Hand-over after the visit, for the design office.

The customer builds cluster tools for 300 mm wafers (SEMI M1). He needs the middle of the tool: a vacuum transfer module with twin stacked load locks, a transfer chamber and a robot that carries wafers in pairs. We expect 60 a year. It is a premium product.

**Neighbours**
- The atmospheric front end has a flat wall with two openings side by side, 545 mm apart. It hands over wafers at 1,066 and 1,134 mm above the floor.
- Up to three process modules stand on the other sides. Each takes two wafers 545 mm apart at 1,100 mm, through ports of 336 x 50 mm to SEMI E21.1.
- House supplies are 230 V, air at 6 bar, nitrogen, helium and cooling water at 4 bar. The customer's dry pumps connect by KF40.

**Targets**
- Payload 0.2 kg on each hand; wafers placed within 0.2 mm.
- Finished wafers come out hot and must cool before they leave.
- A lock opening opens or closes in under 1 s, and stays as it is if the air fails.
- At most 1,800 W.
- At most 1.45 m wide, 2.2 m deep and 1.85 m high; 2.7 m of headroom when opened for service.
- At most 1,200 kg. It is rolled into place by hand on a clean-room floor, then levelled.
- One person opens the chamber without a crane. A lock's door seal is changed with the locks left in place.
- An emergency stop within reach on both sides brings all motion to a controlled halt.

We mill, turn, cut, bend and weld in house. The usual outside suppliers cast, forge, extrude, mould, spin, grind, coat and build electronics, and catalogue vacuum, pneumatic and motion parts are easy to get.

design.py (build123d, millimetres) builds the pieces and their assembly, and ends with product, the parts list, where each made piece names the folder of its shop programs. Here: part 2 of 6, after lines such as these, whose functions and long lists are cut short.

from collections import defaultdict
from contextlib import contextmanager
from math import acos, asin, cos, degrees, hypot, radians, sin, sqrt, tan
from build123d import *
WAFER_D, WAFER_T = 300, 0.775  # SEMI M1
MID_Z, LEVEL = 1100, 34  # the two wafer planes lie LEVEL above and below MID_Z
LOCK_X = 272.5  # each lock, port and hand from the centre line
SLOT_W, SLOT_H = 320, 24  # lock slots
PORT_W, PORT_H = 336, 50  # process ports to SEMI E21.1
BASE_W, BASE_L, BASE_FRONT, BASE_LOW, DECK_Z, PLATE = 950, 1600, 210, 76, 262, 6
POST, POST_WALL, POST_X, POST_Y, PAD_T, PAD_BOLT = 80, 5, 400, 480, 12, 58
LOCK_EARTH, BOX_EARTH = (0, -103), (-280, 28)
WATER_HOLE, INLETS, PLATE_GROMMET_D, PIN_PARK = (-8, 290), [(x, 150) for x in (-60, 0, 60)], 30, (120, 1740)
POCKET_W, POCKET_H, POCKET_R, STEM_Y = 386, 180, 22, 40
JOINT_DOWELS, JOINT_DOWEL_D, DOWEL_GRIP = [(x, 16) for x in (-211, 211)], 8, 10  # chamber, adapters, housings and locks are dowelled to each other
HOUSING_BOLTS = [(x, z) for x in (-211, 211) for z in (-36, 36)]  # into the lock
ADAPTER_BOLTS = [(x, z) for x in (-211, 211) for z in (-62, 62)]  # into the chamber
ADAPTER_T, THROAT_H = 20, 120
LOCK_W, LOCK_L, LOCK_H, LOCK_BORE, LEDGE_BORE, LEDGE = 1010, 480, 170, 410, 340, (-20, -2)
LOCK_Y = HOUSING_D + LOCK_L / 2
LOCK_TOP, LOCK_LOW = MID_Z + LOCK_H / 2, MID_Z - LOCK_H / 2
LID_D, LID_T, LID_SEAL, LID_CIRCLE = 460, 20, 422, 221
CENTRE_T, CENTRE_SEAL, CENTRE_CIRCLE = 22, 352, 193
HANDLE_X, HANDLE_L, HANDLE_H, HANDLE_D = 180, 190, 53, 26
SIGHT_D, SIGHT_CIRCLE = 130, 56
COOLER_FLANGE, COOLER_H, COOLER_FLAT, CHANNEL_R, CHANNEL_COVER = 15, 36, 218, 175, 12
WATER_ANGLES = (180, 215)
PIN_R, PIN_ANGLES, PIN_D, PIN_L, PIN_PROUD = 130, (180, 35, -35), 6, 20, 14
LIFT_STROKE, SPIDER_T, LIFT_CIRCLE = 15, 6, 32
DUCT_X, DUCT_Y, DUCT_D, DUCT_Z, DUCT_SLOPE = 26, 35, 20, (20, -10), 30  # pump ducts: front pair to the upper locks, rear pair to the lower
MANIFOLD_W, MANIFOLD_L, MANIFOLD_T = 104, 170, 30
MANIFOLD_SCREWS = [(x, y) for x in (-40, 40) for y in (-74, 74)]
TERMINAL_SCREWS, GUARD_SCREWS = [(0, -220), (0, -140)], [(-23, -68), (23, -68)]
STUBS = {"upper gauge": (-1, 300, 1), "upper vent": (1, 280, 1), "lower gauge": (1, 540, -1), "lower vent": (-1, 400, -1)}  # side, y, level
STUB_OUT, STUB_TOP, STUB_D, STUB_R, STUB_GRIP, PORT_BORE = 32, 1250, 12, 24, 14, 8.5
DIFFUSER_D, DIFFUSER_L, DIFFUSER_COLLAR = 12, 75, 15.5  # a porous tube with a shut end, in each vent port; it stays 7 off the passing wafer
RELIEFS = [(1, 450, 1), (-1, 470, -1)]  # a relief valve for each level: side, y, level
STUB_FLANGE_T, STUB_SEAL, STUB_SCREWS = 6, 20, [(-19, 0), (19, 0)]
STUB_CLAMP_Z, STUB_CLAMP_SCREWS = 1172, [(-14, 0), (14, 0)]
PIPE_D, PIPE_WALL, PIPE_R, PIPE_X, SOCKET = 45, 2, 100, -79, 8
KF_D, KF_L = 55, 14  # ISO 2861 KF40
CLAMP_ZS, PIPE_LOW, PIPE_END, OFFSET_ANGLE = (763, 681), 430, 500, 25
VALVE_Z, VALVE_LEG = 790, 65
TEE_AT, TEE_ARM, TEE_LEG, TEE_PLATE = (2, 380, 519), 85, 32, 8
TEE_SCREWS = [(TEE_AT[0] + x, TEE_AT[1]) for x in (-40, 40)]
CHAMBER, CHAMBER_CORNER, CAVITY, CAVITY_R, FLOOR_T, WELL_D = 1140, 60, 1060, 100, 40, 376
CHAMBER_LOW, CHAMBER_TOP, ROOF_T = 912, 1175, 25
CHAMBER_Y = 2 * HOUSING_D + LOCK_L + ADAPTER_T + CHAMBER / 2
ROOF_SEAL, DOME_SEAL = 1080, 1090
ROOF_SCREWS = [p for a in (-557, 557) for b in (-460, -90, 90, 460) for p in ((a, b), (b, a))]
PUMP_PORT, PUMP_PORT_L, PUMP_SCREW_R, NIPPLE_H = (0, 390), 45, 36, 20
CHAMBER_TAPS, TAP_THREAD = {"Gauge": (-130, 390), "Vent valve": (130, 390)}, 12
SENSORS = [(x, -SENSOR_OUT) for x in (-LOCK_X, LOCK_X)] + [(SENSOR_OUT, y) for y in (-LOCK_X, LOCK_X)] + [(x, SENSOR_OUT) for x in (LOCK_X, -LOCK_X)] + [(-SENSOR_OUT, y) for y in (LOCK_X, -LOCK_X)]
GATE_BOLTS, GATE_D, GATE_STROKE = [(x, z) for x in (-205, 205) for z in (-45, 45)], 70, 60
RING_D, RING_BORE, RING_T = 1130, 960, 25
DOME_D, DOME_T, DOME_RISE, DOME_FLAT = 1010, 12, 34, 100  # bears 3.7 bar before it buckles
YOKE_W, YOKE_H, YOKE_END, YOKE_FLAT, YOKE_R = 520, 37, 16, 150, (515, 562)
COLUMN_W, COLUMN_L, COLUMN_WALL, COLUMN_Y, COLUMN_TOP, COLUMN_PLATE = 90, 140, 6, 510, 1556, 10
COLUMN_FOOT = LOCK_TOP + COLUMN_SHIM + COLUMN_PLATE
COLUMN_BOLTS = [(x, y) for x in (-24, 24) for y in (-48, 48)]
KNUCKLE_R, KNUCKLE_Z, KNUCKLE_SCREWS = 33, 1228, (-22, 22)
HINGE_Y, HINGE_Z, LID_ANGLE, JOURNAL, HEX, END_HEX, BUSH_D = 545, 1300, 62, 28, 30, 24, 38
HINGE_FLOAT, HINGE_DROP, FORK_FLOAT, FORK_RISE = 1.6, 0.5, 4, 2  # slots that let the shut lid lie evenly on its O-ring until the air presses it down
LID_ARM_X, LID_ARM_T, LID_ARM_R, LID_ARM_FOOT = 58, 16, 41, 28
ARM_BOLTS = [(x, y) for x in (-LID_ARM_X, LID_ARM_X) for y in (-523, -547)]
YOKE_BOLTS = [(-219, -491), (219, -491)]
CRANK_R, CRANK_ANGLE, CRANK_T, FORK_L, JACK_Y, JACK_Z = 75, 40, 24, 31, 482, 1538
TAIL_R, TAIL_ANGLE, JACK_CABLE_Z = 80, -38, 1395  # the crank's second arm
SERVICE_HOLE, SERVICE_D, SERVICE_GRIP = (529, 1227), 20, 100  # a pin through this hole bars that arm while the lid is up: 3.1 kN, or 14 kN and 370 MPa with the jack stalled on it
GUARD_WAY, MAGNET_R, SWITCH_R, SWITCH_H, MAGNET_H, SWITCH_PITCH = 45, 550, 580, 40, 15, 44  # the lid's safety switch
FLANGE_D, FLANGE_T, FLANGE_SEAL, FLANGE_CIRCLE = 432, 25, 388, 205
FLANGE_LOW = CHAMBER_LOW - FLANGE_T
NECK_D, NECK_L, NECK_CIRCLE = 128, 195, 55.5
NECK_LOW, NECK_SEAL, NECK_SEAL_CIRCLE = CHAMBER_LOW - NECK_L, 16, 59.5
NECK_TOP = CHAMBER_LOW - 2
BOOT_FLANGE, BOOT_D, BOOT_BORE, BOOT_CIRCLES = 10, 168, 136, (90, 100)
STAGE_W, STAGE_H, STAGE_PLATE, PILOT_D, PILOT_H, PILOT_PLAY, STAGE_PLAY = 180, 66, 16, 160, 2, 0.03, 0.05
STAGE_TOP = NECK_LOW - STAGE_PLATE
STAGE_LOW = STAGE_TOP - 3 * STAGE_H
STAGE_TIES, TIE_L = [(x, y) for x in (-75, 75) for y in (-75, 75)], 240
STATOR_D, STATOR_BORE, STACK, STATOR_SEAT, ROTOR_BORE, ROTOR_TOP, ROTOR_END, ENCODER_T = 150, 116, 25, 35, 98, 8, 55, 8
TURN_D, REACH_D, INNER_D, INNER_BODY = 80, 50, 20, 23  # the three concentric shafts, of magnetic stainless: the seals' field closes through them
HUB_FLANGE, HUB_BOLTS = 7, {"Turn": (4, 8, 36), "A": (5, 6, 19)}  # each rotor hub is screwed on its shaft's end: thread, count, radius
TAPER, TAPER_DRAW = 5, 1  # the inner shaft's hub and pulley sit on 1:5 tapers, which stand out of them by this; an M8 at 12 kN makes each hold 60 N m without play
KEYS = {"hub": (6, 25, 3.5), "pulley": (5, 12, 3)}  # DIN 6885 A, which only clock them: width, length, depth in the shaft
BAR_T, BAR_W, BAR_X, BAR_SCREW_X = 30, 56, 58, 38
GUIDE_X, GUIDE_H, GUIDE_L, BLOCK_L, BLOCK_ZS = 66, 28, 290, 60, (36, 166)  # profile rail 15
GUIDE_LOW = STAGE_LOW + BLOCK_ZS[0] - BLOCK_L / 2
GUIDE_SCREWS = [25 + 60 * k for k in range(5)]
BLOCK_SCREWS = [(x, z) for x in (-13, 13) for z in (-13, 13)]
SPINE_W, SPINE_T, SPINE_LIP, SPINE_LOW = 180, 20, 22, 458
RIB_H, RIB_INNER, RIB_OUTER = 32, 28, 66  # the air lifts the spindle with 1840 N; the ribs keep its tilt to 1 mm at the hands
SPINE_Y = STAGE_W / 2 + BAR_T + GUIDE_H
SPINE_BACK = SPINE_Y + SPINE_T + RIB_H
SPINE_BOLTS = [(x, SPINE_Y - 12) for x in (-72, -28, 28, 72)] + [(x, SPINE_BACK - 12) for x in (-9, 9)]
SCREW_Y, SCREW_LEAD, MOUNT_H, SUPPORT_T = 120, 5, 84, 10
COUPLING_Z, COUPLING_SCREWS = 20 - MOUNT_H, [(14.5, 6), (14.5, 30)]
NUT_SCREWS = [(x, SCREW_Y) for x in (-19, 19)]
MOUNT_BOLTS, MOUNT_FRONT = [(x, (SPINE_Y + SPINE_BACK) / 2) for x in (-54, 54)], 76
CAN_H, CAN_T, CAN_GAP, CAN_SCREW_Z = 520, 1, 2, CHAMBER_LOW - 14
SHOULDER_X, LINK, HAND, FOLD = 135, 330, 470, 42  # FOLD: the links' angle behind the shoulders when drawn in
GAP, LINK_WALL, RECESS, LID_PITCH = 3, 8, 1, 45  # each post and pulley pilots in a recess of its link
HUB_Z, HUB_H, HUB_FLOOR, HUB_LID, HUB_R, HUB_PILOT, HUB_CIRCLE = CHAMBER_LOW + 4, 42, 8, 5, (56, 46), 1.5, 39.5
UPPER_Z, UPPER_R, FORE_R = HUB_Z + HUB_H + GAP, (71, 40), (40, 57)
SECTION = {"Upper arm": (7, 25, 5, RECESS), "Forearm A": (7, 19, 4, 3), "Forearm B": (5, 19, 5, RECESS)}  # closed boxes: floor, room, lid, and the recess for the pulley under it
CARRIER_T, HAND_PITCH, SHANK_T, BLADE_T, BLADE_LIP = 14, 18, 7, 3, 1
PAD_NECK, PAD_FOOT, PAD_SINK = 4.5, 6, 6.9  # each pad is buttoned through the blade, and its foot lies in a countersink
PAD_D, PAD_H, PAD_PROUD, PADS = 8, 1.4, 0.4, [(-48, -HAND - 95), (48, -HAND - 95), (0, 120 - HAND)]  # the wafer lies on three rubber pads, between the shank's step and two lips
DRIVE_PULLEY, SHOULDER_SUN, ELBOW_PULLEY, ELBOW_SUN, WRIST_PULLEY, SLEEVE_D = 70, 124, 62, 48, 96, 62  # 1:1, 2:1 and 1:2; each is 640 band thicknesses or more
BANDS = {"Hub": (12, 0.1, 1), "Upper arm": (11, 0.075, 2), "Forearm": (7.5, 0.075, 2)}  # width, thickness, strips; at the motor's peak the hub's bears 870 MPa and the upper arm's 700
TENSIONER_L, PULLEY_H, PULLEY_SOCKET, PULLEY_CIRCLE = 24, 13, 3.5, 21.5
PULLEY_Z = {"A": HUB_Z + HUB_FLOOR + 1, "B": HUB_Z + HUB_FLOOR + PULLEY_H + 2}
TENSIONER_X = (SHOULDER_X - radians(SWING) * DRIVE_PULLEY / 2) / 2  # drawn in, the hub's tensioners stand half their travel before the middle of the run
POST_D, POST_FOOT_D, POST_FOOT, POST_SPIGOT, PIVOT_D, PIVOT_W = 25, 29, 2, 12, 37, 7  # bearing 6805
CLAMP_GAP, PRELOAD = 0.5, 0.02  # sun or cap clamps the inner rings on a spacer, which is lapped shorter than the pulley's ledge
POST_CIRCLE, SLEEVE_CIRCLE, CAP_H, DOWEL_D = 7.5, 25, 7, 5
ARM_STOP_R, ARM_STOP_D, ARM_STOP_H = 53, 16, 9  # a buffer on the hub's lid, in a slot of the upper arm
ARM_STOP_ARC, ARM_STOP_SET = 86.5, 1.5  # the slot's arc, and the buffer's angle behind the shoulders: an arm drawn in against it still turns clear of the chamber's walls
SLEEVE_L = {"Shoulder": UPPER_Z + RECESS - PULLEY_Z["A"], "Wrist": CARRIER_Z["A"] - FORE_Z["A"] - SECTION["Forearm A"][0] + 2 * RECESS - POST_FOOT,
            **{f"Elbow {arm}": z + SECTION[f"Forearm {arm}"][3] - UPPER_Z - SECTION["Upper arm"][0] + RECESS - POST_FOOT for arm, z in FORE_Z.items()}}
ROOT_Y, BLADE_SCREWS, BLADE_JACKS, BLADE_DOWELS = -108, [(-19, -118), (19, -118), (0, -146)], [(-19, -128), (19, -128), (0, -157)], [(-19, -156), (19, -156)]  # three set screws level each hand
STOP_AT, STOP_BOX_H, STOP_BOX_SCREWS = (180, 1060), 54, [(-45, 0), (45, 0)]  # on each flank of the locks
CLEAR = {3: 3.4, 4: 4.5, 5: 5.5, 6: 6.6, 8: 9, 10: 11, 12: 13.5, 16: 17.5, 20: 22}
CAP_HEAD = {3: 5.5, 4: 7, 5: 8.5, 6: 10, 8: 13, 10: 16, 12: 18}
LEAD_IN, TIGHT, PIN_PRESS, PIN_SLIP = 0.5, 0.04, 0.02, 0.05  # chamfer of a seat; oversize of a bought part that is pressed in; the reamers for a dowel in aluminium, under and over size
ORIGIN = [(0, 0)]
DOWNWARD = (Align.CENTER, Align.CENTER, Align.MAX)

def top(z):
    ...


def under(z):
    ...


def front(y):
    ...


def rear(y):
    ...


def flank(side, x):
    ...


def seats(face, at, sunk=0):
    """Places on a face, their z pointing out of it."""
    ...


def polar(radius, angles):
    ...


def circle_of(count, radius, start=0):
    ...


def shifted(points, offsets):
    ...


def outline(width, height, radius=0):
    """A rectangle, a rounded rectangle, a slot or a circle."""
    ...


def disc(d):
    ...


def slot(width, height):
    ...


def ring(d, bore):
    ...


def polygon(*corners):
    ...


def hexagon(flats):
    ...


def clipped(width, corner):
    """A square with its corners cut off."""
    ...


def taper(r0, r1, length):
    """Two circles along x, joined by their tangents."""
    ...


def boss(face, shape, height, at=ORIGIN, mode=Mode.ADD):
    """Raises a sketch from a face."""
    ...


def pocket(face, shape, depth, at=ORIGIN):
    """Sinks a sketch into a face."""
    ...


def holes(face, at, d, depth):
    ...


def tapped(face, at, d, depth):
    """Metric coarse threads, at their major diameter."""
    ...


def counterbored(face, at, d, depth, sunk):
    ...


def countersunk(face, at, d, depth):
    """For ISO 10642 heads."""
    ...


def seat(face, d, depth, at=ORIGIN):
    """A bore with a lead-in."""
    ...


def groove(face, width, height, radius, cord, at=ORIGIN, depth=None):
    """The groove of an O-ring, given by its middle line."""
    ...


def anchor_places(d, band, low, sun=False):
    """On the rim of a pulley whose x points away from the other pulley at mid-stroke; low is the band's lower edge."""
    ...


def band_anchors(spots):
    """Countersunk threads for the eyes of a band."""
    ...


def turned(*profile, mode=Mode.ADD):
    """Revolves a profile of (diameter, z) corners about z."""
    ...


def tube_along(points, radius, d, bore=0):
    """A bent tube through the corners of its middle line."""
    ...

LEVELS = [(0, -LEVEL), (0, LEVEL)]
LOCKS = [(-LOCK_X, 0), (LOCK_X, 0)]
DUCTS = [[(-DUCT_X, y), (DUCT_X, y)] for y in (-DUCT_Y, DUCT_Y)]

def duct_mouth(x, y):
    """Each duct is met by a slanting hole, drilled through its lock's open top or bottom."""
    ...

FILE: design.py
def make_lock_body():
    high, low = top(LOCK_H / 2), under(-LOCK_H / 2)
    with BuildPart() as body:
        boss(high, outline(LOCK_W, LOCK_L), -LOCK_H)
        holes(high, LOCKS, LOCK_BORE, LOCK_H / 2 - LEDGE[1])
        holes(low, LOCKS, LOCK_BORE, LOCK_H / 2 + LEDGE[0])
        holes(high, LOCKS, LEDGE_BORE, LOCK_H)
        pocket(front(-LOCK_L / 2), slot(SLOT_W, SLOT_H), LOCK_L, shifted(LEVELS, LOCKS))
        for ducts, z in zip(DUCTS, DUCT_Z):
            holes(low, ducts, DUCT_D, LOCK_H / 2 + z + DUCT_D)
            for at in ducts:
                holes((duct_mouth(*at), -1), ORIGIN, DUCT_D - 2, 62)
        groove(low, LID_SEAL, LID_SEAL, LID_SEAL / 2, 3, LOCKS)
        tapped(high, shifted(circle_of(6, LID_CIRCLE), LOCKS), 6, 16)
        tapped(top(LEDGE[1]), shifted(circle_of(6, CENTRE_CIRCLE, 30), LOCKS), 6, 14)
        tapped(high, shifted(COLUMN_BOLTS, [(0, COLUMN_Y - LOCK_Y)]), 10, 26)
        tapped(low, shifted(circle_of(6, LID_CIRCLE, 30), LOCKS) + MANIFOLD_SCREWS + TERMINAL_SCREWS, 6, 16)
        for face in (front(-LOCK_L / 2), rear(LOCK_L / 2)):
            tapped(face, shifted(HOUSING_BOLTS, LOCKS), 8, 24)
            holes(face, shifted(JOINT_DOWELS, LOCKS), JOINT_DOWEL_D - PIN_PRESS, DOWEL_GRIP + 3)
        tapped(front(-LOCK_L / 2), GUARD_SCREWS, 5, 12)
        tapped(low, [LOCK_EARTH], 5, 12)
        for use, (side, y, level) in STUBS.items():
            face, port = flank(side, LOCK_W / 2), [(y - LOCK_Y, level * LEVEL)]
            tapped(face, shifted(STUB_SCREWS, port) + shifted(STUB_CLAMP_SCREWS, [(y - LOCK_Y, STUB_CLAMP_Z - MID_Z)]), 6, 14)
            holes(face, port, DIFFUSER_D + 0.5 if "vent" in use else PORT_BORE, 90)
            if "vent" in use:
                with Locations(*seats(face, port)):
                    Cone(DIFFUSER_D / 2, DIFFUSER_COLLAR / 2, (DIFFUSER_COLLAR - DIFFUSER_D) / 2, align=DOWNWARD, mode=Mode.SUBTRACT)
        for side, y, level in RELIEFS:
            face, port = flank(side, LOCK_W / 2), [(y - LOCK_Y, level * LEVEL)]
            tapped(face, port, 12, 18)
            holes(face, port, PORT_BORE, 90)
        for side in (-1, 1):
            tapped(flank(side, LOCK_W / 2), shifted(STOP_BOX_SCREWS, [(STOP_AT[0] - LOCK_Y, STOP_AT[1] - MID_Z)]), 6, 14)
    return body.part


def make_lock_lid():
    with BuildPart() as lid:
        boss(top(0), disc(LID_D), LID_T)
        boss(under(0), disc(LOCK_BORE - 1), 4)
        groove(under(0), LID_SEAL, LID_SEAL, LID_SEAL / 2, 3)
        holes(top(LID_T), ORIGIN, 80, LID_T + 4)
        counterbored(top(LID_T), circle_of(6, LID_CIRCLE), 6, LID_T, 6.5)
        tapped(top(LID_T), circle_of(4, SIGHT_CIRCLE, 45), 6, 14)
        tapped(top(LID_T), [(x, y) for x in (-HANDLE_X, HANDLE_X) for y in (-HANDLE_L / 2, HANDLE_L / 2)], 6, 14)
    return lid.part


def make_centre_plate():
    with BuildPart() as plate:
        boss(top(0), disc(LOCK_BORE - 1), CENTRE_T)
        pocket(top(CENTRE_T), ring(356, 312), 8)  # ring channel round the wafer's edge
        groove(under(0), CENTRE_SEAL, CENTRE_SEAL, CENTRE_SEAL / 2, 3)
        counterbored(top(CENTRE_T), circle_of(6, CENTRE_CIRCLE, 30), 6, CENTRE_T, 6.5)
        tapped(top(CENTRE_T), polar(PIN_R, PIN_ANGLES), 4, 10)
        tapped(top(CENTRE_T), circle_of(2, CENTRE_CIRCLE), 8, 16)  # for two eye bolts, to lift it out
    return plate.part


def spider_outline(hub, width):
    with BuildSketch() as shape:
        Circle(hub / 2)
        for angle in PIN_ANGLES:
            add(Rot(0, 0, angle) * Pos(PIN_R / 2, 0) * slot(PIN_R + width, width))
        fillet([v for v in shape.vertices() if abs(hypot(v.X, v.Y) - hub / 2) < 0.01 and len([e for e in shape.edges().filter_by(GeomType.LINE) if e.distance_to(v) < 0.01])], 7)
    return shape.sketch


SPIDER_Z = MID_Z - LEVEL - LIFT_STROKE - PIN_L - LOCK_LOW  # its underside, let down, above the lock's underside


def make_cooling_plate():
    low = under(-COOLER_FLANGE)
    with BuildSketch() as channel:
        with BuildLine() as line:
            CenterArc((0, 0), CHANNEL_R, WATER_ANGLES[1], 360 + WATER_ANGLES[0] - WATER_ANGLES[1])
        SlotArc(line.wire(), 16)
    with BuildPart() as plate:
        boss(under(0), disc(LID_D) & outline(2 * COOLER_FLAT, LID_D + 1), COOLER_FLANGE)
        boss(top(0), disc(LOCK_BORE - 2), COOLER_H)
        pocket(top(COOLER_H), spider_outline(64, 18), COOLER_H - SPIDER_Z + 1)
        holes(low, ORIGIN, 14.5, COOLER_FLANGE + COOLER_H)
        pocket(low, ring(2 * CHANNEL_R + 28, 2 * CHANNEL_R - 28), CHANNEL_COVER)
        pocket(low, channel.sketch, CHANNEL_COVER + 12)
        holes(low, circle_of(6, LID_CIRCLE, 30), CLEAR[6], COOLER_FLANGE)
        tapped(low, circle_of(4, LIFT_CIRCLE, 45), 6, 14)
        groove(low, 36, 36, 18, 3)
    return plate.part


def make_channel_cover():
    with BuildPart() as cover:
        boss(top(0), ring(2 * CHANNEL_R + 27.8, 2 * CHANNEL_R - 27.8), CHANNEL_COVER)
        tapped(under(0), polar(CHANNEL_R, WATER_ANGLES), 12, CHANNEL_COVER)
    return cover.part


def make_lift_spider():
    with BuildPart() as spider:
        boss(top(0), spider_outline(56, 14), SPIDER_T)
        countersunk(top(SPIDER_T), ORIGIN, 6, SPIDER_T)
        tapped(top(SPIDER_T), polar(PIN_R, PIN_ANGLES), 4, SPIDER_T)
    return spider.part


def make_terminal_guard():
    with BuildPart() as guard:
        boss(front(0), outline(60, 88, 2), 2, [(0, -97)])
        pocket(rear(0), outline(44, 40, 2), 2, [(0, -113)])
        holes(rear(0), GUARD_SCREWS, CLEAR[5], 2)
    return guard.part


def stub_path(level):
    return [(0, 0, 0), (STUB_OUT, 0, 0), (STUB_OUT, 0, STUB_TOP + STUB_GRIP - MID_Z - level * LEVEL)]


def make_stub(level):
    """Standpipe for a gauge or vent valve: welded into its flange, and plain at the top for a compression nut."""
    with BuildPart() as stub:
        tube_along(stub_path(level), STUB_R, STUB_D, STUB_D - 3)
    return stub.part


def make_stub_flange():
    with BuildPart() as flange:
        boss(top(0), outline(52, 30, 6), STUB_FLANGE_T)
        holes(under(0), ORIGIN, STUB_D + 0.1, STUB_FLANGE_T)
        groove(under(0), STUB_SEAL, STUB_SEAL, STUB_SEAL / 2, 3)
        holes(under(0), STUB_SCREWS, CLEAR[6], STUB_FLANGE_T)
    return flange.part


# ======== Pump line
OUTLETS = [(-DUCT_X, -DUCT_Y), (0, DUCT_Y)]
MANIFOLD_LOW = LOCK_LOW - MANIFOLD_T


def make_pump_manifold():
    rows = [(0, -DUCT_Y), (0, DUCT_Y)]
    with BuildPart() as manifold:
        boss(under(0), outline(MANIFOLD_W + 4, MANIFOLD_L, 6), MANIFOLD_T)
        pocket(top(0), slot(2 * DUCT_X + 26, 32), 16, rows)
        groove(top(0), 2 * DUCT_X + 38, 44, 22, 3, rows)
        holes(under(-MANIFOLD_T), OUTLETS, PIPE_D + 0.1, SOCKET)
        holes(under(-MANIFOLD_T), [(x * 0.88, y) for x, y in OUTLETS], 32, MANIFOLD_T - 16)
        holes(top(0), MANIFOLD_SCREWS, CLEAR[6], MANIFOLD_T)
    return manifold.part


def offset_path():
    shift, drop = PIPE_X - OUTLETS[0][0], MANIFOLD_LOW + SOCKET - CLAMP_ZS[0] - KF_L + SOCKET
    run = -shift * cos(radians(OFFSET_ANGLE)) / sin(radians(OFFSET_ANGLE))
    return [(0, 0, 0), (0, 0, (run - drop) / 2), (shift, 0, -(run + drop) / 2), (shift, 0, -drop)]


def elbow_path():
    drop = CLAMP_ZS[1] - KF_L + SOCKET - PIPE_LOW
    return [(0, 0, 0), (0, 0, -drop), (0, PIPE_END - KF_L + SOCKET - LOCK_Y + DUCT_Y, -drop)]


def make_bent_pipe(path):
    with BuildPart() as pipe:
        tube_along(path, PIPE_R, PIPE_D, PIPE_D - 2 * PIPE_WALL)
    return pipe.part


NIPPLE_L = MANIFOLD_LOW + SOCKET - VALVE_Z - VALVE_LEG - KF_L + SOCKET
HEADER_L = TEE_ARM - KF_L + SOCKET - TEE_LEG + SOCKET
RISER_L = TEE_AT[2] - TEE_LEG + SOCKET - DECK_Z + 60


def make_straight_pipe(length):
    with BuildPart() as pipe:
        boss(top(0), ring(PIPE_D, PIPE_D - 2 * PIPE_WALL), length)
    return pipe.part


def make_riser_plate():
    with BuildPart() as plate:
        boss(top(0), outline(104, 70, 10), TEE_PLATE)
        holes(top(TEE_PLATE), ORIGIN, PIPE_D + 0.4, TEE_PLATE)
        holes(top(TEE_PLATE), shifted(TEE_SCREWS, [(-TEE_AT[0], -TEE_AT[1])]), CLEAR[6], TEE_PLATE)
    return plate.part


# ======== Transfer chamber
FLANGE_BOLTS = circle_of(8, FLANGE_CIRCLE, 22.5)
PUMP_SCREWS = shifted(circle_of(4, PUMP_SCREW_R, 45), [PUMP_PORT])
POST_BOLTS = shifted([(-PAD_BOLT, 0), (PAD_BOLT, 0)], [(x, y) for x in (-POST_X, POST_X) for y in (-POST_Y, POST_Y)])


def make_chamber():
    height, plane = CHAMBER_TOP - CHAMBER_LOW, MID_Z - CHAMBER_LOW
    ports = [(-LOCK_X, plane), (LOCK_X, plane)]
    with BuildPart() as chamber:
        boss(top(0), clipped(CHAMBER, CHAMBER_CORNER), height)
        pocket(top(height), outline(CAVITY, CAVITY, CAVITY_R), height - FLOOR_T)
        holes(under(0), ORIGIN, WELL_D, FLOOR_T)
        groove(top(height), ROOF_SEAL, ROOF_SEAL, CAVITY_R + 10, 4)
        tapped(top(height), ROOF_SCREWS, 8, 19)
        tapped(under(0), FLANGE_BOLTS, 8, 20)
        tapped(under(0), POST_BOLTS, 12, 25)
        holes(under(0), [PUMP_PORT], 40, FLOOR_T)
        tapped(under(0), PUMP_SCREWS, 6, 16)
        tapped(under(0), [*CHAMBER_TAPS.values(), *SENSORS], 12, 18)
        holes(under(0), [*CHAMBER_TAPS.values(), *SENSORS], PORT_BORE, FLOOR_T)
        pocket(front(-CHAMBER / 2), outline(PORT_W, THROAT_H, POCKET_R), 60, ports)
        tapped(front(-CHAMBER / 2), shifted(ADAPTER_BOLTS, ports), 8, 24)
        holes(front(-CHAMBER / 2), shifted(JOINT_DOWELS, ports), JOINT_DOWEL_D + PIN_SLIP, DOWEL_GRIP + 3)
        for face in (rear(CHAMBER / 2), flank(-1, CHAMBER / 2), flank(1, CHAMBER / 2)):
            pocket(face, outline(PORT_W, PORT_H, 12), 60, ports)
            tapped(face, shifted(GATE_BOLTS, ports), 8, 24)
    return chamber.part


def guard_screws(radius):
    """For the lid's switch or its magnet."""
    return shifted(polar(SWITCH_PITCH / 2, (GUARD_WAY - 90, GUARD_WAY + 90)), polar(radius, [GUARD_WAY]))


def make_chamber_roof():
    with BuildPart() as roof:
        boss(top(0), clipped(CHAMBER, CHAMBER_CORNER), ROOF_T)
        holes(top(ROOF_T), ORIGIN, CAVITY, ROOF_T)
        groove(top(ROOF_T), DOME_SEAL, DOME_SEAL, DOME_SEAL / 2, 5)
        counterbored(top(ROOF_T), ROOF_SCREWS, 8, ROOF_T, 9)
        tapped(top(ROOF_T), guard_screws(SWITCH_R), 4, 14)
    return roof.part


# ======== Lid and its lift
RING_Z = CHAMBER_TOP + ROOF_T


def make_lid_ring():
    with BuildPart() as lid_ring:
        boss(top(0), ring(RING_D, RING_BORE), RING_T)
        tapped(top(RING_T), ARM_BOLTS + YOKE_BOLTS, 8, 20)
        tapped(top(RING_T), guard_screws(MAGNET_R), 4, 14)
    return lid_ring.part


def dome_line():
    """The dome's inner face, from its crown out to its brim."""
    flat, brim = DOME_FLAT / 2, RING_BORE / 2 - 6
    with BuildLine() as line:
        Line((0, DOME_RISE), (flat, DOME_RISE))
        TangentArc((flat, DOME_RISE), (brim, 0), tangent=(1, 0))
        Line((brim, 0), (DOME_D / 2, 0))
        fillet(line.vertices().sort_by(Axis.X)[2], 40)
    return line.wire()


def make_lid_dome():
    with BuildSketch(Plane.XZ) as section:
        with BuildLine():
            add(dome_line())
            offset(amount=DOME_T, side=Side.LEFT)
        make_face()
    with BuildPart() as dome:
        revolve(section.sketch, Axis.Z)
    return dome.part


def make_lid_yoke():
    a, b = YOKE_W / 2, YOKE_FLAT / 2
    with BuildPart() as yoke:
        boss(top(0), ring(2 * YOKE_R[1], 2 * YOKE_R[0]), YOKE_H)
        boss(front(0), polygon((-a, 0), (a, 0), (a, YOKE_END), (b, YOKE_H), (-b, YOKE_H), (-a, YOKE_END)), YOKE_R[1] + 1, mode=Mode.INTERSECT)
        holes(top(YOKE_H), ARM_BOLTS, CLEAR[8], YOKE_H)
        counterbored(top(YOKE_H), YOKE_BOLTS, 8, YOKE_H, YOKE_H - 10)
    return yoke.part


def make_lid_arm():
    """About the hinge."""
    low = RING_Z + RING_T + YOKE_H - HINGE_Z
    bolts = [(0, CHAMBER_Y + y - HINGE_Y) for _, y in ARM_BOLTS[:2]]
    heel, toe = bolts[1][1] - 14, bolts[0][1] + 12
    face = flank(1, LID_ARM_T / 2)
    with BuildPart() as arm:
        boss(face, disc(2 * LID_ARM_R) + polygon((15, low), (toe, low), (toe, low + LID_ARM_FOOT), (heel, low + LID_ARM_FOOT), (12, 39)), -LID_ARM_T)
        pocket(face, hexagon(END_HEX), LID_ARM_T)
        holes(top(low + LID_ARM_FOOT), bolts, CLEAR[8], LID_ARM_FOOT)
    return arm.part


def make_column():
    """Rectangular tube 140 x 90 x 6, standing on z = 0."""
    foot = COLUMN_FOOT
    with BuildPart() as column:
        boss(top(0), outline(COLUMN_W, COLUMN_L, 9) - outline(COLUMN_W - 2 * COLUMN_WALL, COLUMN_L - 2 * COLUMN_WALL, 3), COLUMN_TOP - foot)
        holes(flank(1, COLUMN_W / 2), [(HINGE_Y - COLUMN_Y, HINGE_Z - foot)], BUSH_D, COLUMN_W)
        holes(flank(1, COLUMN_W / 2), [(JACK_Y - COLUMN_Y, JACK_Z - foot)], 12, COLUMN_W)
        tapped(front(-COLUMN_L / 2), [(x, KNUCKLE_Z - foot) for x in KNUCKLE_SCREWS], 5, COLUMN_WALL)
        holes(flank(1, COLUMN_W / 2), [(SERVICE_HOLE[0] - COLUMN_Y, SERVICE_HOLE[1] - foot)], SERVICE_D + 0.5, COLUMN_W)
        holes(rear(COLUMN_L / 2), [(0, JACK_CABLE_Z - foot)], PLATE_GROMMET_D, COLUMN_WALL)  # the jack's cable
        holes(rear(COLUMN_L / 2), [(0, HINGE_Z - foot)], 9, COLUMN_WALL)  # way in to the crank's set screw
    return column.part


def make_column_plate(thickness):
    """The column's foot, or the shim under it."""
    with BuildPart() as plate:
        boss(top(0), outline(COLUMN_W, COLUMN_L, 9), thickness)
        holes(top(thickness), COLUMN_BOLTS, CLEAR[10], thickness)
    return plate.part


def make_column_knuckle():
    with BuildPart() as knuckle:
        boss(flank(1, -COLUMN_W / 2), disc(2 * KNUCKLE_R) & Pos(-KNUCKLE_R, 0) * outline(2 * KNUCKLE_R, 3 * KNUCKLE_R), COLUMN_W)
        counterbored(front(-KNUCKLE_R), [(x, 0) for x in KNUCKLE_SCREWS], 5, KNUCKLE_R, KNUCKLE_R - 24)
    return knuckle.part


def make_hinge_bush():
    """Its bore is drawn out along x, which is fitted upward."""
    d, bore, lip = BUSH_D + 0.07, JOURNAL + 0.05, LID_ARM_X - LID_ARM_T / 2 - COLUMN_W / 2 - 0.2
    with BuildPart() as bush:
        turned((bore, -COLUMN_WALL), (d - 1, -COLUMN_WALL), (d, LEAD_IN - COLUMN_WALL), (d, 0), (48, 0), (48, lip), (bore, lip))
        pocket(top(lip), slot(bore + HINGE_FLOAT + HINGE_DROP, bore), lip + COLUMN_WALL, [((HINGE_FLOAT - HINGE_DROP) / 2, 0)])
    return bush.part


HINGE_HALF, HEX_HALF = LID_ARM_X + LID_ARM_T / 2, COLUMN_W / 2 - COLUMN_WALL - 0.2


def make_hinge_shaft():
    """The crank sits on the bar's own hexagon, and each arm on a smaller one."""
    shoulder = HINGE_HALF - LID_ARM_T
    with BuildPart() as shaft:
        boss(top(-HEX_HALF), hexagon(HEX), 2 * HEX_HALF)
        boss(top(-shoulder), disc(JOURNAL - 0.02), 2 * shoulder)
        boss(top(-HINGE_HALF), Rot(0, 0, 30) * hexagon(END_HEX - 0.06), 2 * HINGE_HALF)
        tapped(top(HINGE_HALF), ORIGIN, 8, 22)
        tapped(under(-HINGE_HALF), ORIGIN, 8, 22)
    return shaft.part


CRANK_WAY, CRANK_HUB = -90 - CRANK_ANGLE, 26


def crank_tip():
    """Where the set screw for the crank's pin goes in."""
    way = Vector(*polar(1, [CRANK_WAY])[0])
    return Plane(origin=way * (CRANK_R + 13), z_dir=way)


def make_lid_crank():
    """Along the hinge shaft's z, and turned to suit its hexagon. The jack pushes one arm, and the service pin bars the other."""
    with BuildSketch() as shape:
        add(Rot(0, 0, CRANK_WAY) * taper(CRANK_HUB, 13, CRANK_R) + Rot(0, 0, -90 - TAIL_ANGLE) * taper(CRANK_HUB, 13, TAIL_R))
        fillet([v for v in shape.vertices() if CRANK_HUB + 1 < hypot(v.X, v.Y) < CRANK_R - 13], 10)
    with BuildPart() as crank:
        boss(top(-CRANK_T / 2), shape.sketch, CRANK_T)
        pocket(top(CRANK_T / 2), hexagon(HEX + 0.05), CRANK_T)
        tapped(rear(CRANK_HUB), ORIGIN, 6, CRANK_HUB)
        holes(top(CRANK_T / 2), polar(CRANK_R, [CRANK_WAY]), 12, CRANK_T)
        tapped((crank_tip(), 1), ORIGIN, 4, 9)
    return crank.part


# ======== Robot drive: drawn about the robot's axis
BOOT_SCREWS = circle_of(4, BOOT_CIRCLES[0], 22.5), circle_of(4, BOOT_CIRCLES[1])  # lower and upper flange
NECK_SCREWS = circle_of(6, NECK_CIRCLE)
BAR_SCREWS = [(BAR_SCREW_X, (k + 0.5) * STAGE_H) for k in (0, 2)]
LIFT_STOPS = [(GUIDE_X + 12, z) for z in (GUIDE_LOW - CAP_HEAD[8] / 2, GUIDE_LOW + GUIDE_L + CAP_HEAD[8] / 2)]
MOTOR_SCREWS, SUPPORT_SCREWS = circle_of(4, 45, 45), circle_of(4, 22, 45)


def make_drive_flange():
    low = under(-FLANGE_T)
    with BuildPart() as flange:
        boss(under(0), disc(FLANGE_D), FLANGE_T)
        holes(top(0), ORIGIN, NECK_D + 6, FLANGE_T)
        groove(top(0), FLANGE_SEAL, FLANGE_SEAL, FLANGE_SEAL / 2, 4)
        holes(top(0), FLANGE_BOLTS, CLEAR[8], FLANGE_T)
        tapped(low, BOOT_SCREWS[1], 5, 14)
        tapped(low, SPINE_BOLTS, 8, 19)
        for face in (front(-FLANGE_D / 2), flank(-1, FLANGE_D / 2), flank(1, FLANGE_D / 2)):
            tapped(face, [(0, CAN_SCREW_Z - CHAMBER_LOW)], 4, 10)
    return flange.part

def make_spine():
    face, back, height = front(SPINE_Y), rear(SPINE_Y + SPINE_T), FLANGE_LOW - SPINE_LOW
    with BuildPart() as spine:
        boss(face, outline(SPINE_W, height), -SPINE_T, [(0, SPINE_LOW + height / 2)])
        boss(face, outline(SPINE_W, 16), SPINE_LIP, [(0, FLANGE_LOW - 8)])
        boss(back, outline(2 * RIB_OUTER, height), RIB_H, [(0, SPINE_LOW + height / 2)])
        pocket(rear(SPINE_BACK), outline(2 * RIB_INNER, height, 12), RIB_H, [(0, SPINE_LOW + height / 2 - 16)])
        holes(top(FLANGE_LOW), SPINE_BOLTS, CLEAR[8], 28)
        tapped(face, [(x, GUIDE_LOW + z) for x in (-GUIDE_X, GUIDE_X) for z in GUIDE_SCREWS], 4, 12)
        tapped(face, LIFT_STOPS, 8, SPINE_T)
        holes(face, [(side * x, STAGE_LOW + z) for side in (-1, 1) for x, z in BAR_SCREWS], 13, SPINE_T + RIB_H)  # way in for the bars' screws
        tapped(under(SPINE_LOW), MOUNT_BOLTS, 8, 22)
    return spine.part


def make_guide_bar(side):
    """Joins the motor housings to two guide blocks; z = 0 is its lower end."""
    near = STAGE_W / 2
    with BuildPart() as bar:
        boss(front(near), outline(BAR_W, 3 * STAGE_H), -BAR_T, [(side * BAR_X, 1.5 * STAGE_H)])
        counterbored(front(near), shifted(BLOCK_SCREWS, [(side * GUIDE_X, z) for z in BLOCK_ZS]), 4, BAR_T, 9.5)
        counterbored(rear(near + BAR_T), [(side * x, z) for x, z in BAR_SCREWS], 6, BAR_T, 10)
    return bar.part


def make_screw_mount():
    low, axis = under(-MOUNT_H), [(0, SCREW_Y)]
    with BuildPart() as mount:
        boss(under(0), outline(130, SPINE_BACK - MOUNT_FRONT), MOUNT_H, [(0, (SPINE_BACK + MOUNT_FRONT) / 2)])
        seat(top(0), 36, MOUNT_H, axis)
        holes(low, axis, 44, MOUNT_H - 18)
        seat(low, 70, 4, axis)  # the motor's pilot
        tapped(top(0), shifted(SUPPORT_SCREWS, axis), 4, 12)
        tapped(low, shifted(MOTOR_SCREWS, axis), 6, 16)
        holes(low, MOUNT_BOLTS, CLEAR[8], MOUNT_H)
        holes(front(MOUNT_FRONT), shifted(COUPLING_SCREWS, [(0, COUPLING_Z)]), 9, 40)  # way in to the coupling's screws
    return mount.part


def make_neck():
    """Carries the turn shaft's two bearings and its seal; the neck plate pilots in the lower bearing's bore."""
    high, low = NECK_TOP - NECK_LOW, PILOT_H + 10
    ledge = high - NECK_SEAL
    with BuildPart() as neck:
        turned((101, 0), (NECK_D, 0), (NECK_D, high - LEAD_IN), (NECK_D - 1, high), (111, high), (110, high - LEAD_IN), (110, ledge), (101, ledge), (100, ledge - LEAD_IN),
               (100, ledge - 10), (94, ledge - 10), (94, low), (100, low), (100, LEAD_IN))
        tapped(top(high), circle_of(4, NECK_SEAL_CIRCLE, 45), 3, 10)
        tapped(under(0), NECK_SCREWS, 5, 14)
    return neck.part


def make_neck_plate():
    with BuildPart() as plate:
        boss(top(0), clipped(STAGE_W, 12), STAGE_PLATE)
        boss(top(STAGE_PLATE), disc(100 - PILOT_PLAY), PILOT_H)
        holes(under(0), ORIGIN, 94, STAGE_PLATE + PILOT_H)
        seat(under(0), PILOT_D, PILOT_H)
        groove(top(STAGE_PLATE), 123, 123, 61.5, 2)
        counterbored(under(0), NECK_SCREWS, 5, STAGE_PLATE, 7.5)
        tapped(top(STAGE_PLATE), STAGE_TIES, 8, STAGE_PLATE)
        tapped(top(STAGE_PLATE), BOOT_SCREWS[0], 5, 13)
    return plate.part


def make_motor_housing():
    """One of three, hanging from z = 0; the pilot of the next one backs its encoder."""
    with BuildPart() as housing:
        boss(under(0), clipped(STAGE_W, 12), STAGE_H)
        boss(top(0), disc(PILOT_D - STAGE_PLAY), PILOT_H)
        seat(top(PILOT_H), STATOR_D + 0.05, STATOR_SEAT + PILOT_H)
        holes(top(0), ORIGIN, STATOR_D - 4, STAGE_H)
        seat(under(-STAGE_H), PILOT_D, ENCODER_T + PILOT_H)
        holes(top(0), STAGE_TIES, CLEAR[8], STAGE_H)
        tapped(rear(STAGE_W / 2), [(x, -STAGE_H / 2) for x in (-BAR_SCREW_X, BAR_SCREW_X)], 6, 14)
        holes(front(-STAGE_W / 2), [(0, -48)], 13, 20)  # motor and encoder leads
    return housing.part


def make_end_plate():
    """Closes the stack, with an ear for the ball nut."""
    with BuildPart() as plate:
        boss(under(0), clipped(STAGE_W, 12) + Pos(0, SCREW_Y - 13) * outline(56, 74, 10), STAGE_PLATE)
        fillet([e for e in plate.edges().filter_by(Axis.Z) if abs(e.center().Y - STAGE_W / 2) < 0.01 and abs(e.center().X) < 30], 10)
        boss(top(0), disc(PILOT_D - STAGE_PLAY), PILOT_H)
        seat(top(PILOT_H), 32, 7)
        holes(top(0), ORIGIN, 28, STAGE_PLATE)
        seat(under(-STAGE_PLATE), 28.05, STAGE_PLATE, [(0, SCREW_Y)])
        holes(top(0), NUT_SCREWS, CLEAR[5], STAGE_PLATE)
        holes(top(0), STAGE_TIES, CLEAR[8], STAGE_PLATE)
    return plate.part


STAGE_Z = {name: STAGE_TOP - k * STAGE_H for k, name in enumerate(("Turn", "A", "B"))}
SHAFT_TOP = {"Turn": HUB_Z + HUB_PILOT, "A": PULLEY_Z["A"] + PULLEY_SOCKET, "B": PULLEY_Z["B"] + PULLEY_H - CLAMP_GAP}
TAIL_Z = STAGE_LOW + PILOT_H - 7  # the inner shaft's lower bearing
SHAFT_END = {"Turn": STAGE_Z["Turn"] - ROTOR_END, "A": STAGE_Z["A"] - ROTOR_END, "B": TAIL_Z + CLAMP_GAP}
HUB_SEAT, HUB_RIM = {"Turn": TURN_D - 0.5, "A": REACH_D - 0.5, "B": INNER_D}, 3 - ROTOR_TOP
SEAL_LENGTH = {"Reach": 14, "Inner": 12}
INNER_BEARING_Z = SHAFT_TOP["A"] - SEAL_LENGTH["Inner"] - 7
KEY_Z = {"hub": STAGE_Z["B"] - 34, "pulley": PULLEY_Z["B"] + 0.3 + KEYS["pulley"][1] / 2}
KEY_ON = {"hub": INNER_D, "pulley": INNER_D - (TAPER_DRAW + PULLEY_H / 2) / TAPER}
PULLEY_BOLTS = circle_of(6, PULLEY_CIRCLE, 30)


def hub_bolts(axis):
    return circle_of(*HUB_BOLTS[axis][1:])


def make_turn_shaft():
    high, low, step, end = SHAFT_TOP["Turn"], SHAFT_END["Turn"], CHAMBER_LOW - 18, HUB_SEAT["Turn"] - PILOT_PLAY
    seat_top, ledge = NECK_LOW + PILOT_H + 1, high - SEAL_LENGTH["Reach"]
    profile = [(66, low), (end - 1, low), (end, low + LEAD_IN), (end, seat_top), (TURN_D, seat_top + LEAD_IN), (TURN_D, step), (85, step), (85, step + 1), (89, step + 1), (90, step + 1.5), (90, high - LEAD_IN), (89, high),
               (69, high), (68, high - LEAD_IN), (68, ledge), (66, ledge), (65, ledge - LEAD_IN), (65, ledge - 7), (60, ledge - 7), (60, low + 7), (65, low + 7), (65, low + LEAD_IN)]
    with BuildPart() as shaft:
        turned(*[(d, z - low) for d, z in profile])
        tapped(top(high - low), circle_of(6, HUB_CIRCLE), 5, 14)
        tapped(under(0), hub_bolts("Turn"), HUB_BOLTS["Turn"][0], 13)
    return shaft.part


def make_reach_shaft():
    """Its top holds the inner shaft's upper bearing and seal, in one bore."""
    high, low, step, end = SHAFT_TOP["A"], SHAFT_END["A"], SHAFT_TOP["Turn"] - SEAL_LENGTH["Reach"], HUB_SEAT["A"] - PILOT_PLAY
    seat_top = SHAFT_END["Turn"] + LEAD_IN
    profile = [(26, low), (end - 1, low), (end, low + LEAD_IN), (end, seat_top), (REACH_D, seat_top + LEAD_IN), (REACH_D, step), (53, step), (54, step + LEAD_IN),
               (54, high - LEAD_IN), (53, high), (33, high), (32, high - LEAD_IN), (32, INNER_BEARING_Z), (26, INNER_BEARING_Z)]
    with BuildPart() as shaft:
        turned(*[(d, z - low) for d, z in profile])
        tapped(top(high - low), PULLEY_BOLTS, 5, 13)
        tapped(under(0), hub_bolts("A"), HUB_BOLTS["A"][0], 13)
    return shaft.part


def make_inner_shaft():
    """Its rotor hub and its pulley are each drawn on a taper by a screw in the shaft's end."""
    high, low, hub, pulley = SHAFT_TOP["B"], SHAFT_END["B"], STAGE_Z["B"] + HUB_RIM + TAPER_DRAW, PULLEY_Z["B"] - TAPER_DRAW
    end = INNER_D - (high - LEAD_IN - pulley) / TAPER
    profile = [(0, low), (INNER_D - 1, low), (INNER_D, low + LEAD_IN), (INNER_D, hub - TAPER * (INNER_BODY - INNER_D)), (INNER_BODY, hub), (INNER_BODY, INNER_BEARING_Z), (INNER_D, INNER_BEARING_Z),
               (INNER_D, pulley), (end, high - LEAD_IN), (end - 1, high), (0, high)]
    with BuildPart() as shaft:
        turned(*[(d, z - low) for d, z in profile])
        for at, (width, length, depth) in KEYS.items():
            more = width * (at == "pulley")  # the upper keyseat runs out at the end
            boss(flank(1, KEY_ON[at] / 2 - depth), slot(width, length + more), INNER_D, [(0, KEY_Z[at] + more / 2 - low)], Mode.SUBTRACT)
        tapped(top(high - low), ORIGIN, 8, 22)
        tapped(under(0), ORIGIN, 8, 22)
    return shaft.part


def keyway_top(at):
    """From the axis to the floor of the keyway in a hub."""
    width, _, depth = KEYS[at]
    return KEY_ON[at] / 2 + width - depth + 0.3


def make_rotor_hub(axis):
    """Pilots on its shaft, below the housing's top face; B's bore opens into a taper. Its nose bears on the shaft's lower bearing, and is lapped to preload the pair."""
    bore, d, rim, low = HUB_SEAT[axis] + 0.02 * (axis == "B"), ROTOR_BORE - 0.03, HUB_RIM, -ROTOR_END - HUB_FLANGE
    nose_d, nose = {"Turn": (85, STAGE_PLATE + PILOT_H), "A": (55, STAGE_H - ROTOR_END), "B": (0, rim)}[axis]
    if axis == "B":
        mouth = INNER_BODY - (TAPER_DRAW + LEAD_IN) / TAPER
        tail = [(bore, nose - LEAD_IN - TAPER * (mouth - bore)), (bore, PILOT_H - STAGE_H), (24, PILOT_H - STAGE_H), (24, -ROTOR_END), (d - 1, -ROTOR_END), (d, LEAD_IN - ROTOR_END)]
    else:
        mouth, hole = bore, {"Turn": 60, "A": 26}[axis]
        tail = [(bore, -ROTOR_END), (hole, -ROTOR_END), (hole, low), (d - 1, low), (d, low + LEAD_IN)]
    with BuildPart() as hub:
        turned(*tail, (d, -ROTOR_TOP), (104, -ROTOR_TOP), (104, rim), *[(nose_d, rim), (nose_d, nose)] * (axis != "B"), (mouth + 1, nose), (mouth, nose - LEAD_IN))
        if axis == "B":
            pocket(top(rim), outline(keyway_top("hub"), KEYS["hub"][0]), STAGE_H, [(keyway_top("hub") / 2, 0)])
        else:
            countersunk(under(low), hub_bolts(axis), HUB_BOLTS[axis][0], HUB_FLANGE)
    return hub.part


def make_drive_can():
    """Rolled, with its seam left open at the rear, so that it springs on and off from the side."""
    with BuildPart() as can:
        boss(under(0), ring(FLANGE_D + 2 * CAN_T, FLANGE_D), CAN_H)
        pocket(top(0), outline(CAN_GAP, 10), CAN_H, [(0, FLANGE_D / 2)])
        for face in (front(-FLANGE_D / 2 - 2), flank(-1, FLANGE_D / 2 + 2), flank(1, FLANGE_D / 2 + 2)):
            holes(face, [(0, -10)], 5.5, 4)
    return can.part


# ======== Robot arms: each link lies along x from its own pivot
POST_SCREWS, SLEEVE_SCREWS = circle_of(3, POST_CIRCLE), circle_of(6, SLEEVE_CIRCLE, 30)
SHOULDERS, ARM_STOPS = [(-SHOULDER_X, 0), (SHOULDER_X, 0)], [(side * (SHOULDER_X - x), y) for side in (-1, 1) for x, y in polar(ARM_STOP_R, [ARM_STOP_SET])]
BAND_PULLEYS = {"Upper arm": (SHOULDER_SUN, ELBOW_PULLEY), "Forearm": (ELBOW_SUN, WRIST_PULLEY)}
BAND_TURN = {"Upper arm": (FOLD, 2 * FOLD), "Forearm": (-2 * FOLD, -FOLD)}  # how far arm A's pulleys stand from mid-stroke in their link, drawn in
LINK_R = {"Upper arm": UPPER_R, "Forearm A": FORE_R, "Forearm B": FORE_R}


def hub_outline(inset=0):
    half = taper(HUB_R[0] - inset, HUB_R[1] - inset, SHOULDER_X)
    return half + Rot(0, 0, 180) * half


def rim_screws(radii, length, ends=(0, 1)):
    """Places along the middle of a link's wall: close enough that the lid bears the twist."""
    r0, r1 = (r - LINK_WALL / 2 for r in radii)
    s, bays = (r0 - r1) / length, round(length / LID_PITCH)
    sides = [(length * k / bays + r * s, side * r * sqrt(1 - s * s)) for k in range(0 not in ends, bays + 1) for r in [r0 + (r1 - r0) * k / bays] for side in (-1, 1)]
    return sides + polar(r0, (150, 210)) * (0 in ends) + shifted(polar(r1, (-30, 30)), [(length, 0)])


HUB_SCREWS = [(side * x, y) for side in (-1, 1) for x, y in rim_screws(HUB_R, SHOULDER_X, (1,))] + [(0, side * (HUB_R[0] - LINK_WALL / 2)) for side in (-1, 1)]


def post_thread(joint):
    return 4 if joint == "Wrist" else 5


def post_seat(face, at, joint, thickness, mirrored=False):
    """The recess that pilots a post, and the holes for its screws from the other side."""
    plane, way = face
    holes(face, at, POST_FOOT_D, RECESS)
    countersunk((plane.offset(-way * thickness), -way), shifted([(-x if mirrored else x, y) for x, y in POST_SCREWS], at), post_thread(joint), thickness)


def pulley_seat(face, at, depth, thickness):
    """The recess that pilots a pulley, the hole round its post, and the holes for its screws from the other side."""
    plane, way = face
    seat(face, SLEEVE_D, depth, at)
    holes(face, at, 34, thickness)
    countersunk((plane.offset(-way * thickness), -way), shifted(SLEEVE_SCREWS, at), 4, thickness)


def make_hub():
    height = HUB_H - HUB_LID
    with BuildPart() as hub:
        boss(top(0), hub_outline(), height)
        pocket(top(height), hub_outline(LINK_WALL), height - HUB_FLOOR)
        holes(under(0), ORIGIN, 62, HUB_FLOOR)
        seat(under(0), 90 + PILOT_PLAY, HUB_PILOT)
        countersunk(top(HUB_FLOOR), circle_of(6, HUB_CIRCLE), 5, HUB_FLOOR)
        for at in SHOULDERS:  # each post is clocked so that its sun's anchors look to the middle
            post_seat(top(HUB_FLOOR), [at], "Shoulder", HUB_FLOOR, mirrored=at[0] > 0)
        tapped(top(height), HUB_SCREWS, 3, 10)
    return hub.part


def make_hub_lid():
    with BuildPart() as lid:
        boss(top(0), hub_outline(), HUB_LID)
        holes(top(HUB_LID), SHOULDERS, SLEEVE_D + 2, HUB_LID)
        holes(top(HUB_LID), ORIGIN, 26, HUB_LID)  # round the inner shaft's screw
        countersunk(under(0), ARM_STOPS, 5, HUB_LID)
        pocket(top(HUB_LID), slot(TENSIONER_L + 6, 12), HUB_LID, [(side * TENSIONER_X, DRIVE_PULLEY / 2 - 2) for side in (-1, 1)])  # way in to the bands' tensioners
        countersunk(top(HUB_LID), HUB_SCREWS, 3, HUB_LID)
    return lid.part


DRIVE_ANCHORS = anchor_places(DRIVE_PULLEY, "Hub", 0.5)
SHOULDER_ANCHORS = {arm: anchor_places(DRIVE_PULLEY, "Hub", z - PULLEY_Z["A"] + 0.5) for arm, z in PULLEY_Z.items()}
ELBOW_ANCHORS, WRIST_ANCHORS = anchor_places(ELBOW_PULLEY, "Upper arm", 0.5), anchor_places(WRIST_PULLEY, "Forearm", 1)


def make_drive_pulley(arm):
    """A pilots on its shaft's end, and its roof keeps the inner seal in; B sits on a taper."""
    bore = {"A": 54 + PILOT_PLAY, "B": INNER_D - (TAPER_DRAW + LEAD_IN) / TAPER}[arm]
    end = {"A": [(24, PULLEY_H), (24, PULLEY_SOCKET), (bore, PULLEY_SOCKET)], "B": [(bore - (PULLEY_H - LEAD_IN) / TAPER, PULLEY_H)]}[arm]
    with BuildPart() as pulley:
        turned((bore + 1, 0), (DRIVE_PULLEY - 0.6, 0), (DRIVE_PULLEY, 0.3), (DRIVE_PULLEY, PULLEY_H - 0.3), (DRIVE_PULLEY - 0.6, PULLEY_H), *end, (bore, LEAD_IN))
        if arm == "A":
            countersunk(top(PULLEY_H), PULLEY_BOLTS, 5, PULLEY_H)
        else:
            pocket(top(PULLEY_H), outline(keyway_top("pulley"), KEYS["pulley"][0]), PULLEY_H, [(keyway_top("pulley") / 2, 0)])
        band_anchors(DRIVE_ANCHORS)
    return pulley.part


def post_length(joint):
    return POST_FOOT + SLEEVE_L[joint] + (-CLAMP_GAP if joint == "Wrist" else POST_SPIGOT)


def make_pivot_post(joint):
    """Stands still in a recess of the link below: it carries the joint's two bearings, and on top the sun pulley or a cap."""
    length, foot = post_length(joint), POST_FOOT_D - PILOT_PLAY
    with BuildPart() as post:
        turned((0, 0), (foot - 0.6, 0), (foot, 0.3), (foot, POST_FOOT), (POST_D, POST_FOOT), (POST_D, length - LEAD_IN), (POST_D - 1, length), (0, length))
        for face in (under(0), top(length)):
            tapped(face, POST_SCREWS, post_thread(joint), 15 if length > 36 else length)
    return post.part


def make_pivot_spacer(joint):
    with BuildPart() as spacer:
        boss(top(0), ring(POST_FOOT_D, POST_D + 0.2), SLEEVE_L[joint] - 2 * PIVOT_W - PRELOAD)
    return spacer.part


def make_pivot_pulley(joint):
    """Turns on the post, driven by a band, and carries the next link on its neck."""
    length, neck = SLEEVE_L[joint], SLEEVE_D - PILOT_PLAY
    d, rim, anchors = {"Shoulder": (DRIVE_PULLEY, 2 * PULLEY_H + 1, SHOULDER_ANCHORS["A"] + SHOULDER_ANCHORS["B"]), "Elbow": (ELBOW_PULLEY, SECTION["Upper arm"][1] - 2, ELBOW_ANCHORS),
                       "Wrist": (WRIST_PULLEY, SECTION["Forearm A"][1] - 2, WRIST_ANCHORS)}[joint.split()[0]]
    with BuildPart() as pulley:
        foot = [(neck - 0.6, 0), (neck, 0.3)] if d == SLEEVE_D else [(d - 0.6, 0), (d, 0.3), (d, rim), (neck, rim)]
        turned((PIVOT_D + 1, 0), *foot, (neck, length - 0.3), (neck - 0.6, length), (PIVOT_D + 1, length), (PIVOT_D, length - LEAD_IN),
               (PIVOT_D, length - PIVOT_W), (34, length - PIVOT_W), (34, PIVOT_W), (PIVOT_D, PIVOT_W), (PIVOT_D, LEAD_IN))
        tapped(top(length), SLEEVE_SCREWS, 4, 14)
        band_anchors(anchors)
    return pulley.part


def sun_height(link):
    floor, room, _, recess = SECTION[link]
    return floor - recess + room - 1


def sun_anchors(link):
    floor, room, _, recess = SECTION[link]
    band = link.rstrip(" AB")
    return anchor_places(BAND_PULLEYS[band][0], band, floor - recess + (room - band_width(band)) / 2, sun=True)


def make_sun_pulley(d, link):
    """Screwed on the post, inside the next link; its nose clamps the bearings, and its socket stays clear of the post's end."""
    floor, _, _, recess = SECTION[link]
    nose, high, socket = floor - recess + 1, sun_height(link), POST_SPIGOT + CLAMP_GAP
    with BuildPart() as sun:
        turned((POST_D + 1, 0), (POST_FOOT_D, 0), (POST_FOOT_D, nose), (d, nose), (d, high - 0.3), (d - 0.6, high), (0, high), (0, socket), (POST_D + PILOT_PLAY, socket), (POST_D + PILOT_PLAY, LEAD_IN))
        countersunk(top(high), POST_SCREWS, 5, high - socket)
        band_anchors(sun_anchors(link))
    return sun.part


def band_width(band):
    return BANDS[band][0] * BANDS[band][2]


def make_wrist_cap():
    with BuildPart() as cap:
        turned((0, 0), (POST_FOOT_D, 0), (POST_FOOT_D, CAP_H - LEAD_IN), (POST_FOOT_D - 1, CAP_H), (0, CAP_H))
        countersunk(top(CAP_H), POST_SCREWS, 4, CAP_H)
    return cap.part


def make_link(link):
    """A tray. At its far end stands the next post; forearm B's wrist hangs through the floor."""
    (floor, room, _, recess), radii = SECTION[link], LINK_R[link]
    with BuildSketch() as arc:
        SlotArc(Edge.make_circle(ARM_STOP_R, start_angle=180 - ARM_STOP_ARC / 2, end_angle=180 + ARM_STOP_ARC / 2), ARM_STOP_D + 1)
    with BuildPart() as tray:
        boss(top(0), taper(*radii, LINK), floor + room)
        pocket(top(floor + room), taper(radii[0] - LINK_WALL, radii[1] - LINK_WALL, LINK), room)
        pulley_seat(under(0), ORIGIN, recess, floor)
        if link == "Upper arm":
            pocket(under(0), arc.sketch, floor)  # for the buffer on the hub's lid
        if link == "Forearm B":
            holes(under(0), [(LINK, 0)], SLEEVE_D + 2, floor)
        else:
            post_seat(top(floor), [(LINK, 0)], "Elbow" if link == "Upper arm" else "Wrist", floor)
        tapped(top(floor + room), rim_screws(radii, LINK), 3, 11)
    return tray.part


def make_link_lid(link):
    """Closes the tray into a box; forearm B's wrist hangs from its lid."""
    thickness, radii = SECTION[link][2], LINK_R[link]
    sun, pulley = BAND_PULLEYS[link.rstrip(" AB")]
    with BuildPart() as lid:
        boss(top(0), taper(*radii, LINK), thickness)
        pocket(top(thickness), slot(TENSIONER_L + 10, 12), thickness, [(LINK / 2, side * ((sun + pulley) / 4 - 2)) for side in (-1, 1)])  # way in to the strips' tensioners
        countersunk(top(thickness), rim_screws(radii, LINK), 3, thickness)
        if link == "Forearm B":
            holes(top(thickness), ORIGIN, SLEEVE_D, thickness)  # way in to the elbow
            post_seat(under(0), [(LINK, 0)], "Wrist", thickness, mirrored=True)
        else:
            holes(top(thickness), [(LINK, 0)], SLEEVE_D + 2, thickness)
    return lid.part


def wrist_of(arm):
    return [SHOULDERS[arm == "B"]]


def make_hand_carrier(arm):
    """About the middle between its hands, which point to -y and lie in two rebates. A's wrist is under it, B's above."""
    half = [(175, 34), (LOCK_X + 30, -100), (LOCK_X + 30, -165), (LOCK_X - 30, -165), (LOCK_X - 30, -122), (150, -34)]
    with BuildSketch() as shape:
        add(polygon(*half, *[(-x, y) for x, y in reversed(half)]))
        fillet(shape.vertices(), 12)
    rebate = top(CARRIER_T - SHANK_T)
    with BuildPart() as carrier:
        boss(top(0), shape.sketch, CARRIER_T)
        pocket(top(CARRIER_T), outline(3 * LOCK_X, 100), SHANK_T, [(0, ROOT_Y - 49)])
        pulley_seat(under(0) if arm == "A" else top(CARRIER_T), wrist_of(arm), RECESS, CARRIER_T)
        tapped(rebate, shifted(BLADE_SCREWS, LOCKS), 4, CARRIER_T - SHANK_T)
        holes(rebate, shifted(BLADE_DOWELS, LOCKS), DOWEL_D - PIN_PRESS, CARRIER_T - SHANK_T)
    return carrier.part


def make_hand():
    """A thick shank, and a thin blade under the wafer."""
    half = [(28, ROOT_Y), (28, 90 - HAND), (60, 40 - HAND), (60, -HAND - 156), (36, -HAND - 156), (30, -HAND)]
    with BuildSketch() as shape:
        add(polygon(*half, *[(-x, y) for x, y in reversed(half)]))
        fillet(shape.vertices(), 9)
    rims = shape.sketch - Pos(0, -HAND) * disc(WAFER_D + 2)
    with BuildPart() as hand:
        boss(top(0), shape.sketch, BLADE_T)
        boss(top(BLADE_T), rims, BLADE_LIP)
        boss(top(0), rims.faces().sort_by(Axis.Y)[-1], SHANK_T)
        holes(top(BLADE_T), PADS, PAD_D, PAD_H - PAD_PROUD)
        holes(under(0), PADS, PAD_NECK, BLADE_T)
        with Locations(*seats(under(0), PADS)):
            Cone(PAD_NECK / 2, PAD_SINK / 2, (PAD_SINK - PAD_NECK) / 2, align=DOWNWARD, mode=Mode.SUBTRACT)
        countersunk(top(SHANK_T), BLADE_SCREWS, 4, SHANK_T)
        tapped(top(SHANK_T), BLADE_JACKS, 4, SHANK_T)
        holes(top(SHANK_T), BLADE_DOWELS, DOWEL_D + PIN_SLIP, SHANK_T)
    return hand.part


# ======== Power box
def unit_screws(size):
    return [(0, -size[1] / 2 + 12), (0, size[1] / 2 - 12)]
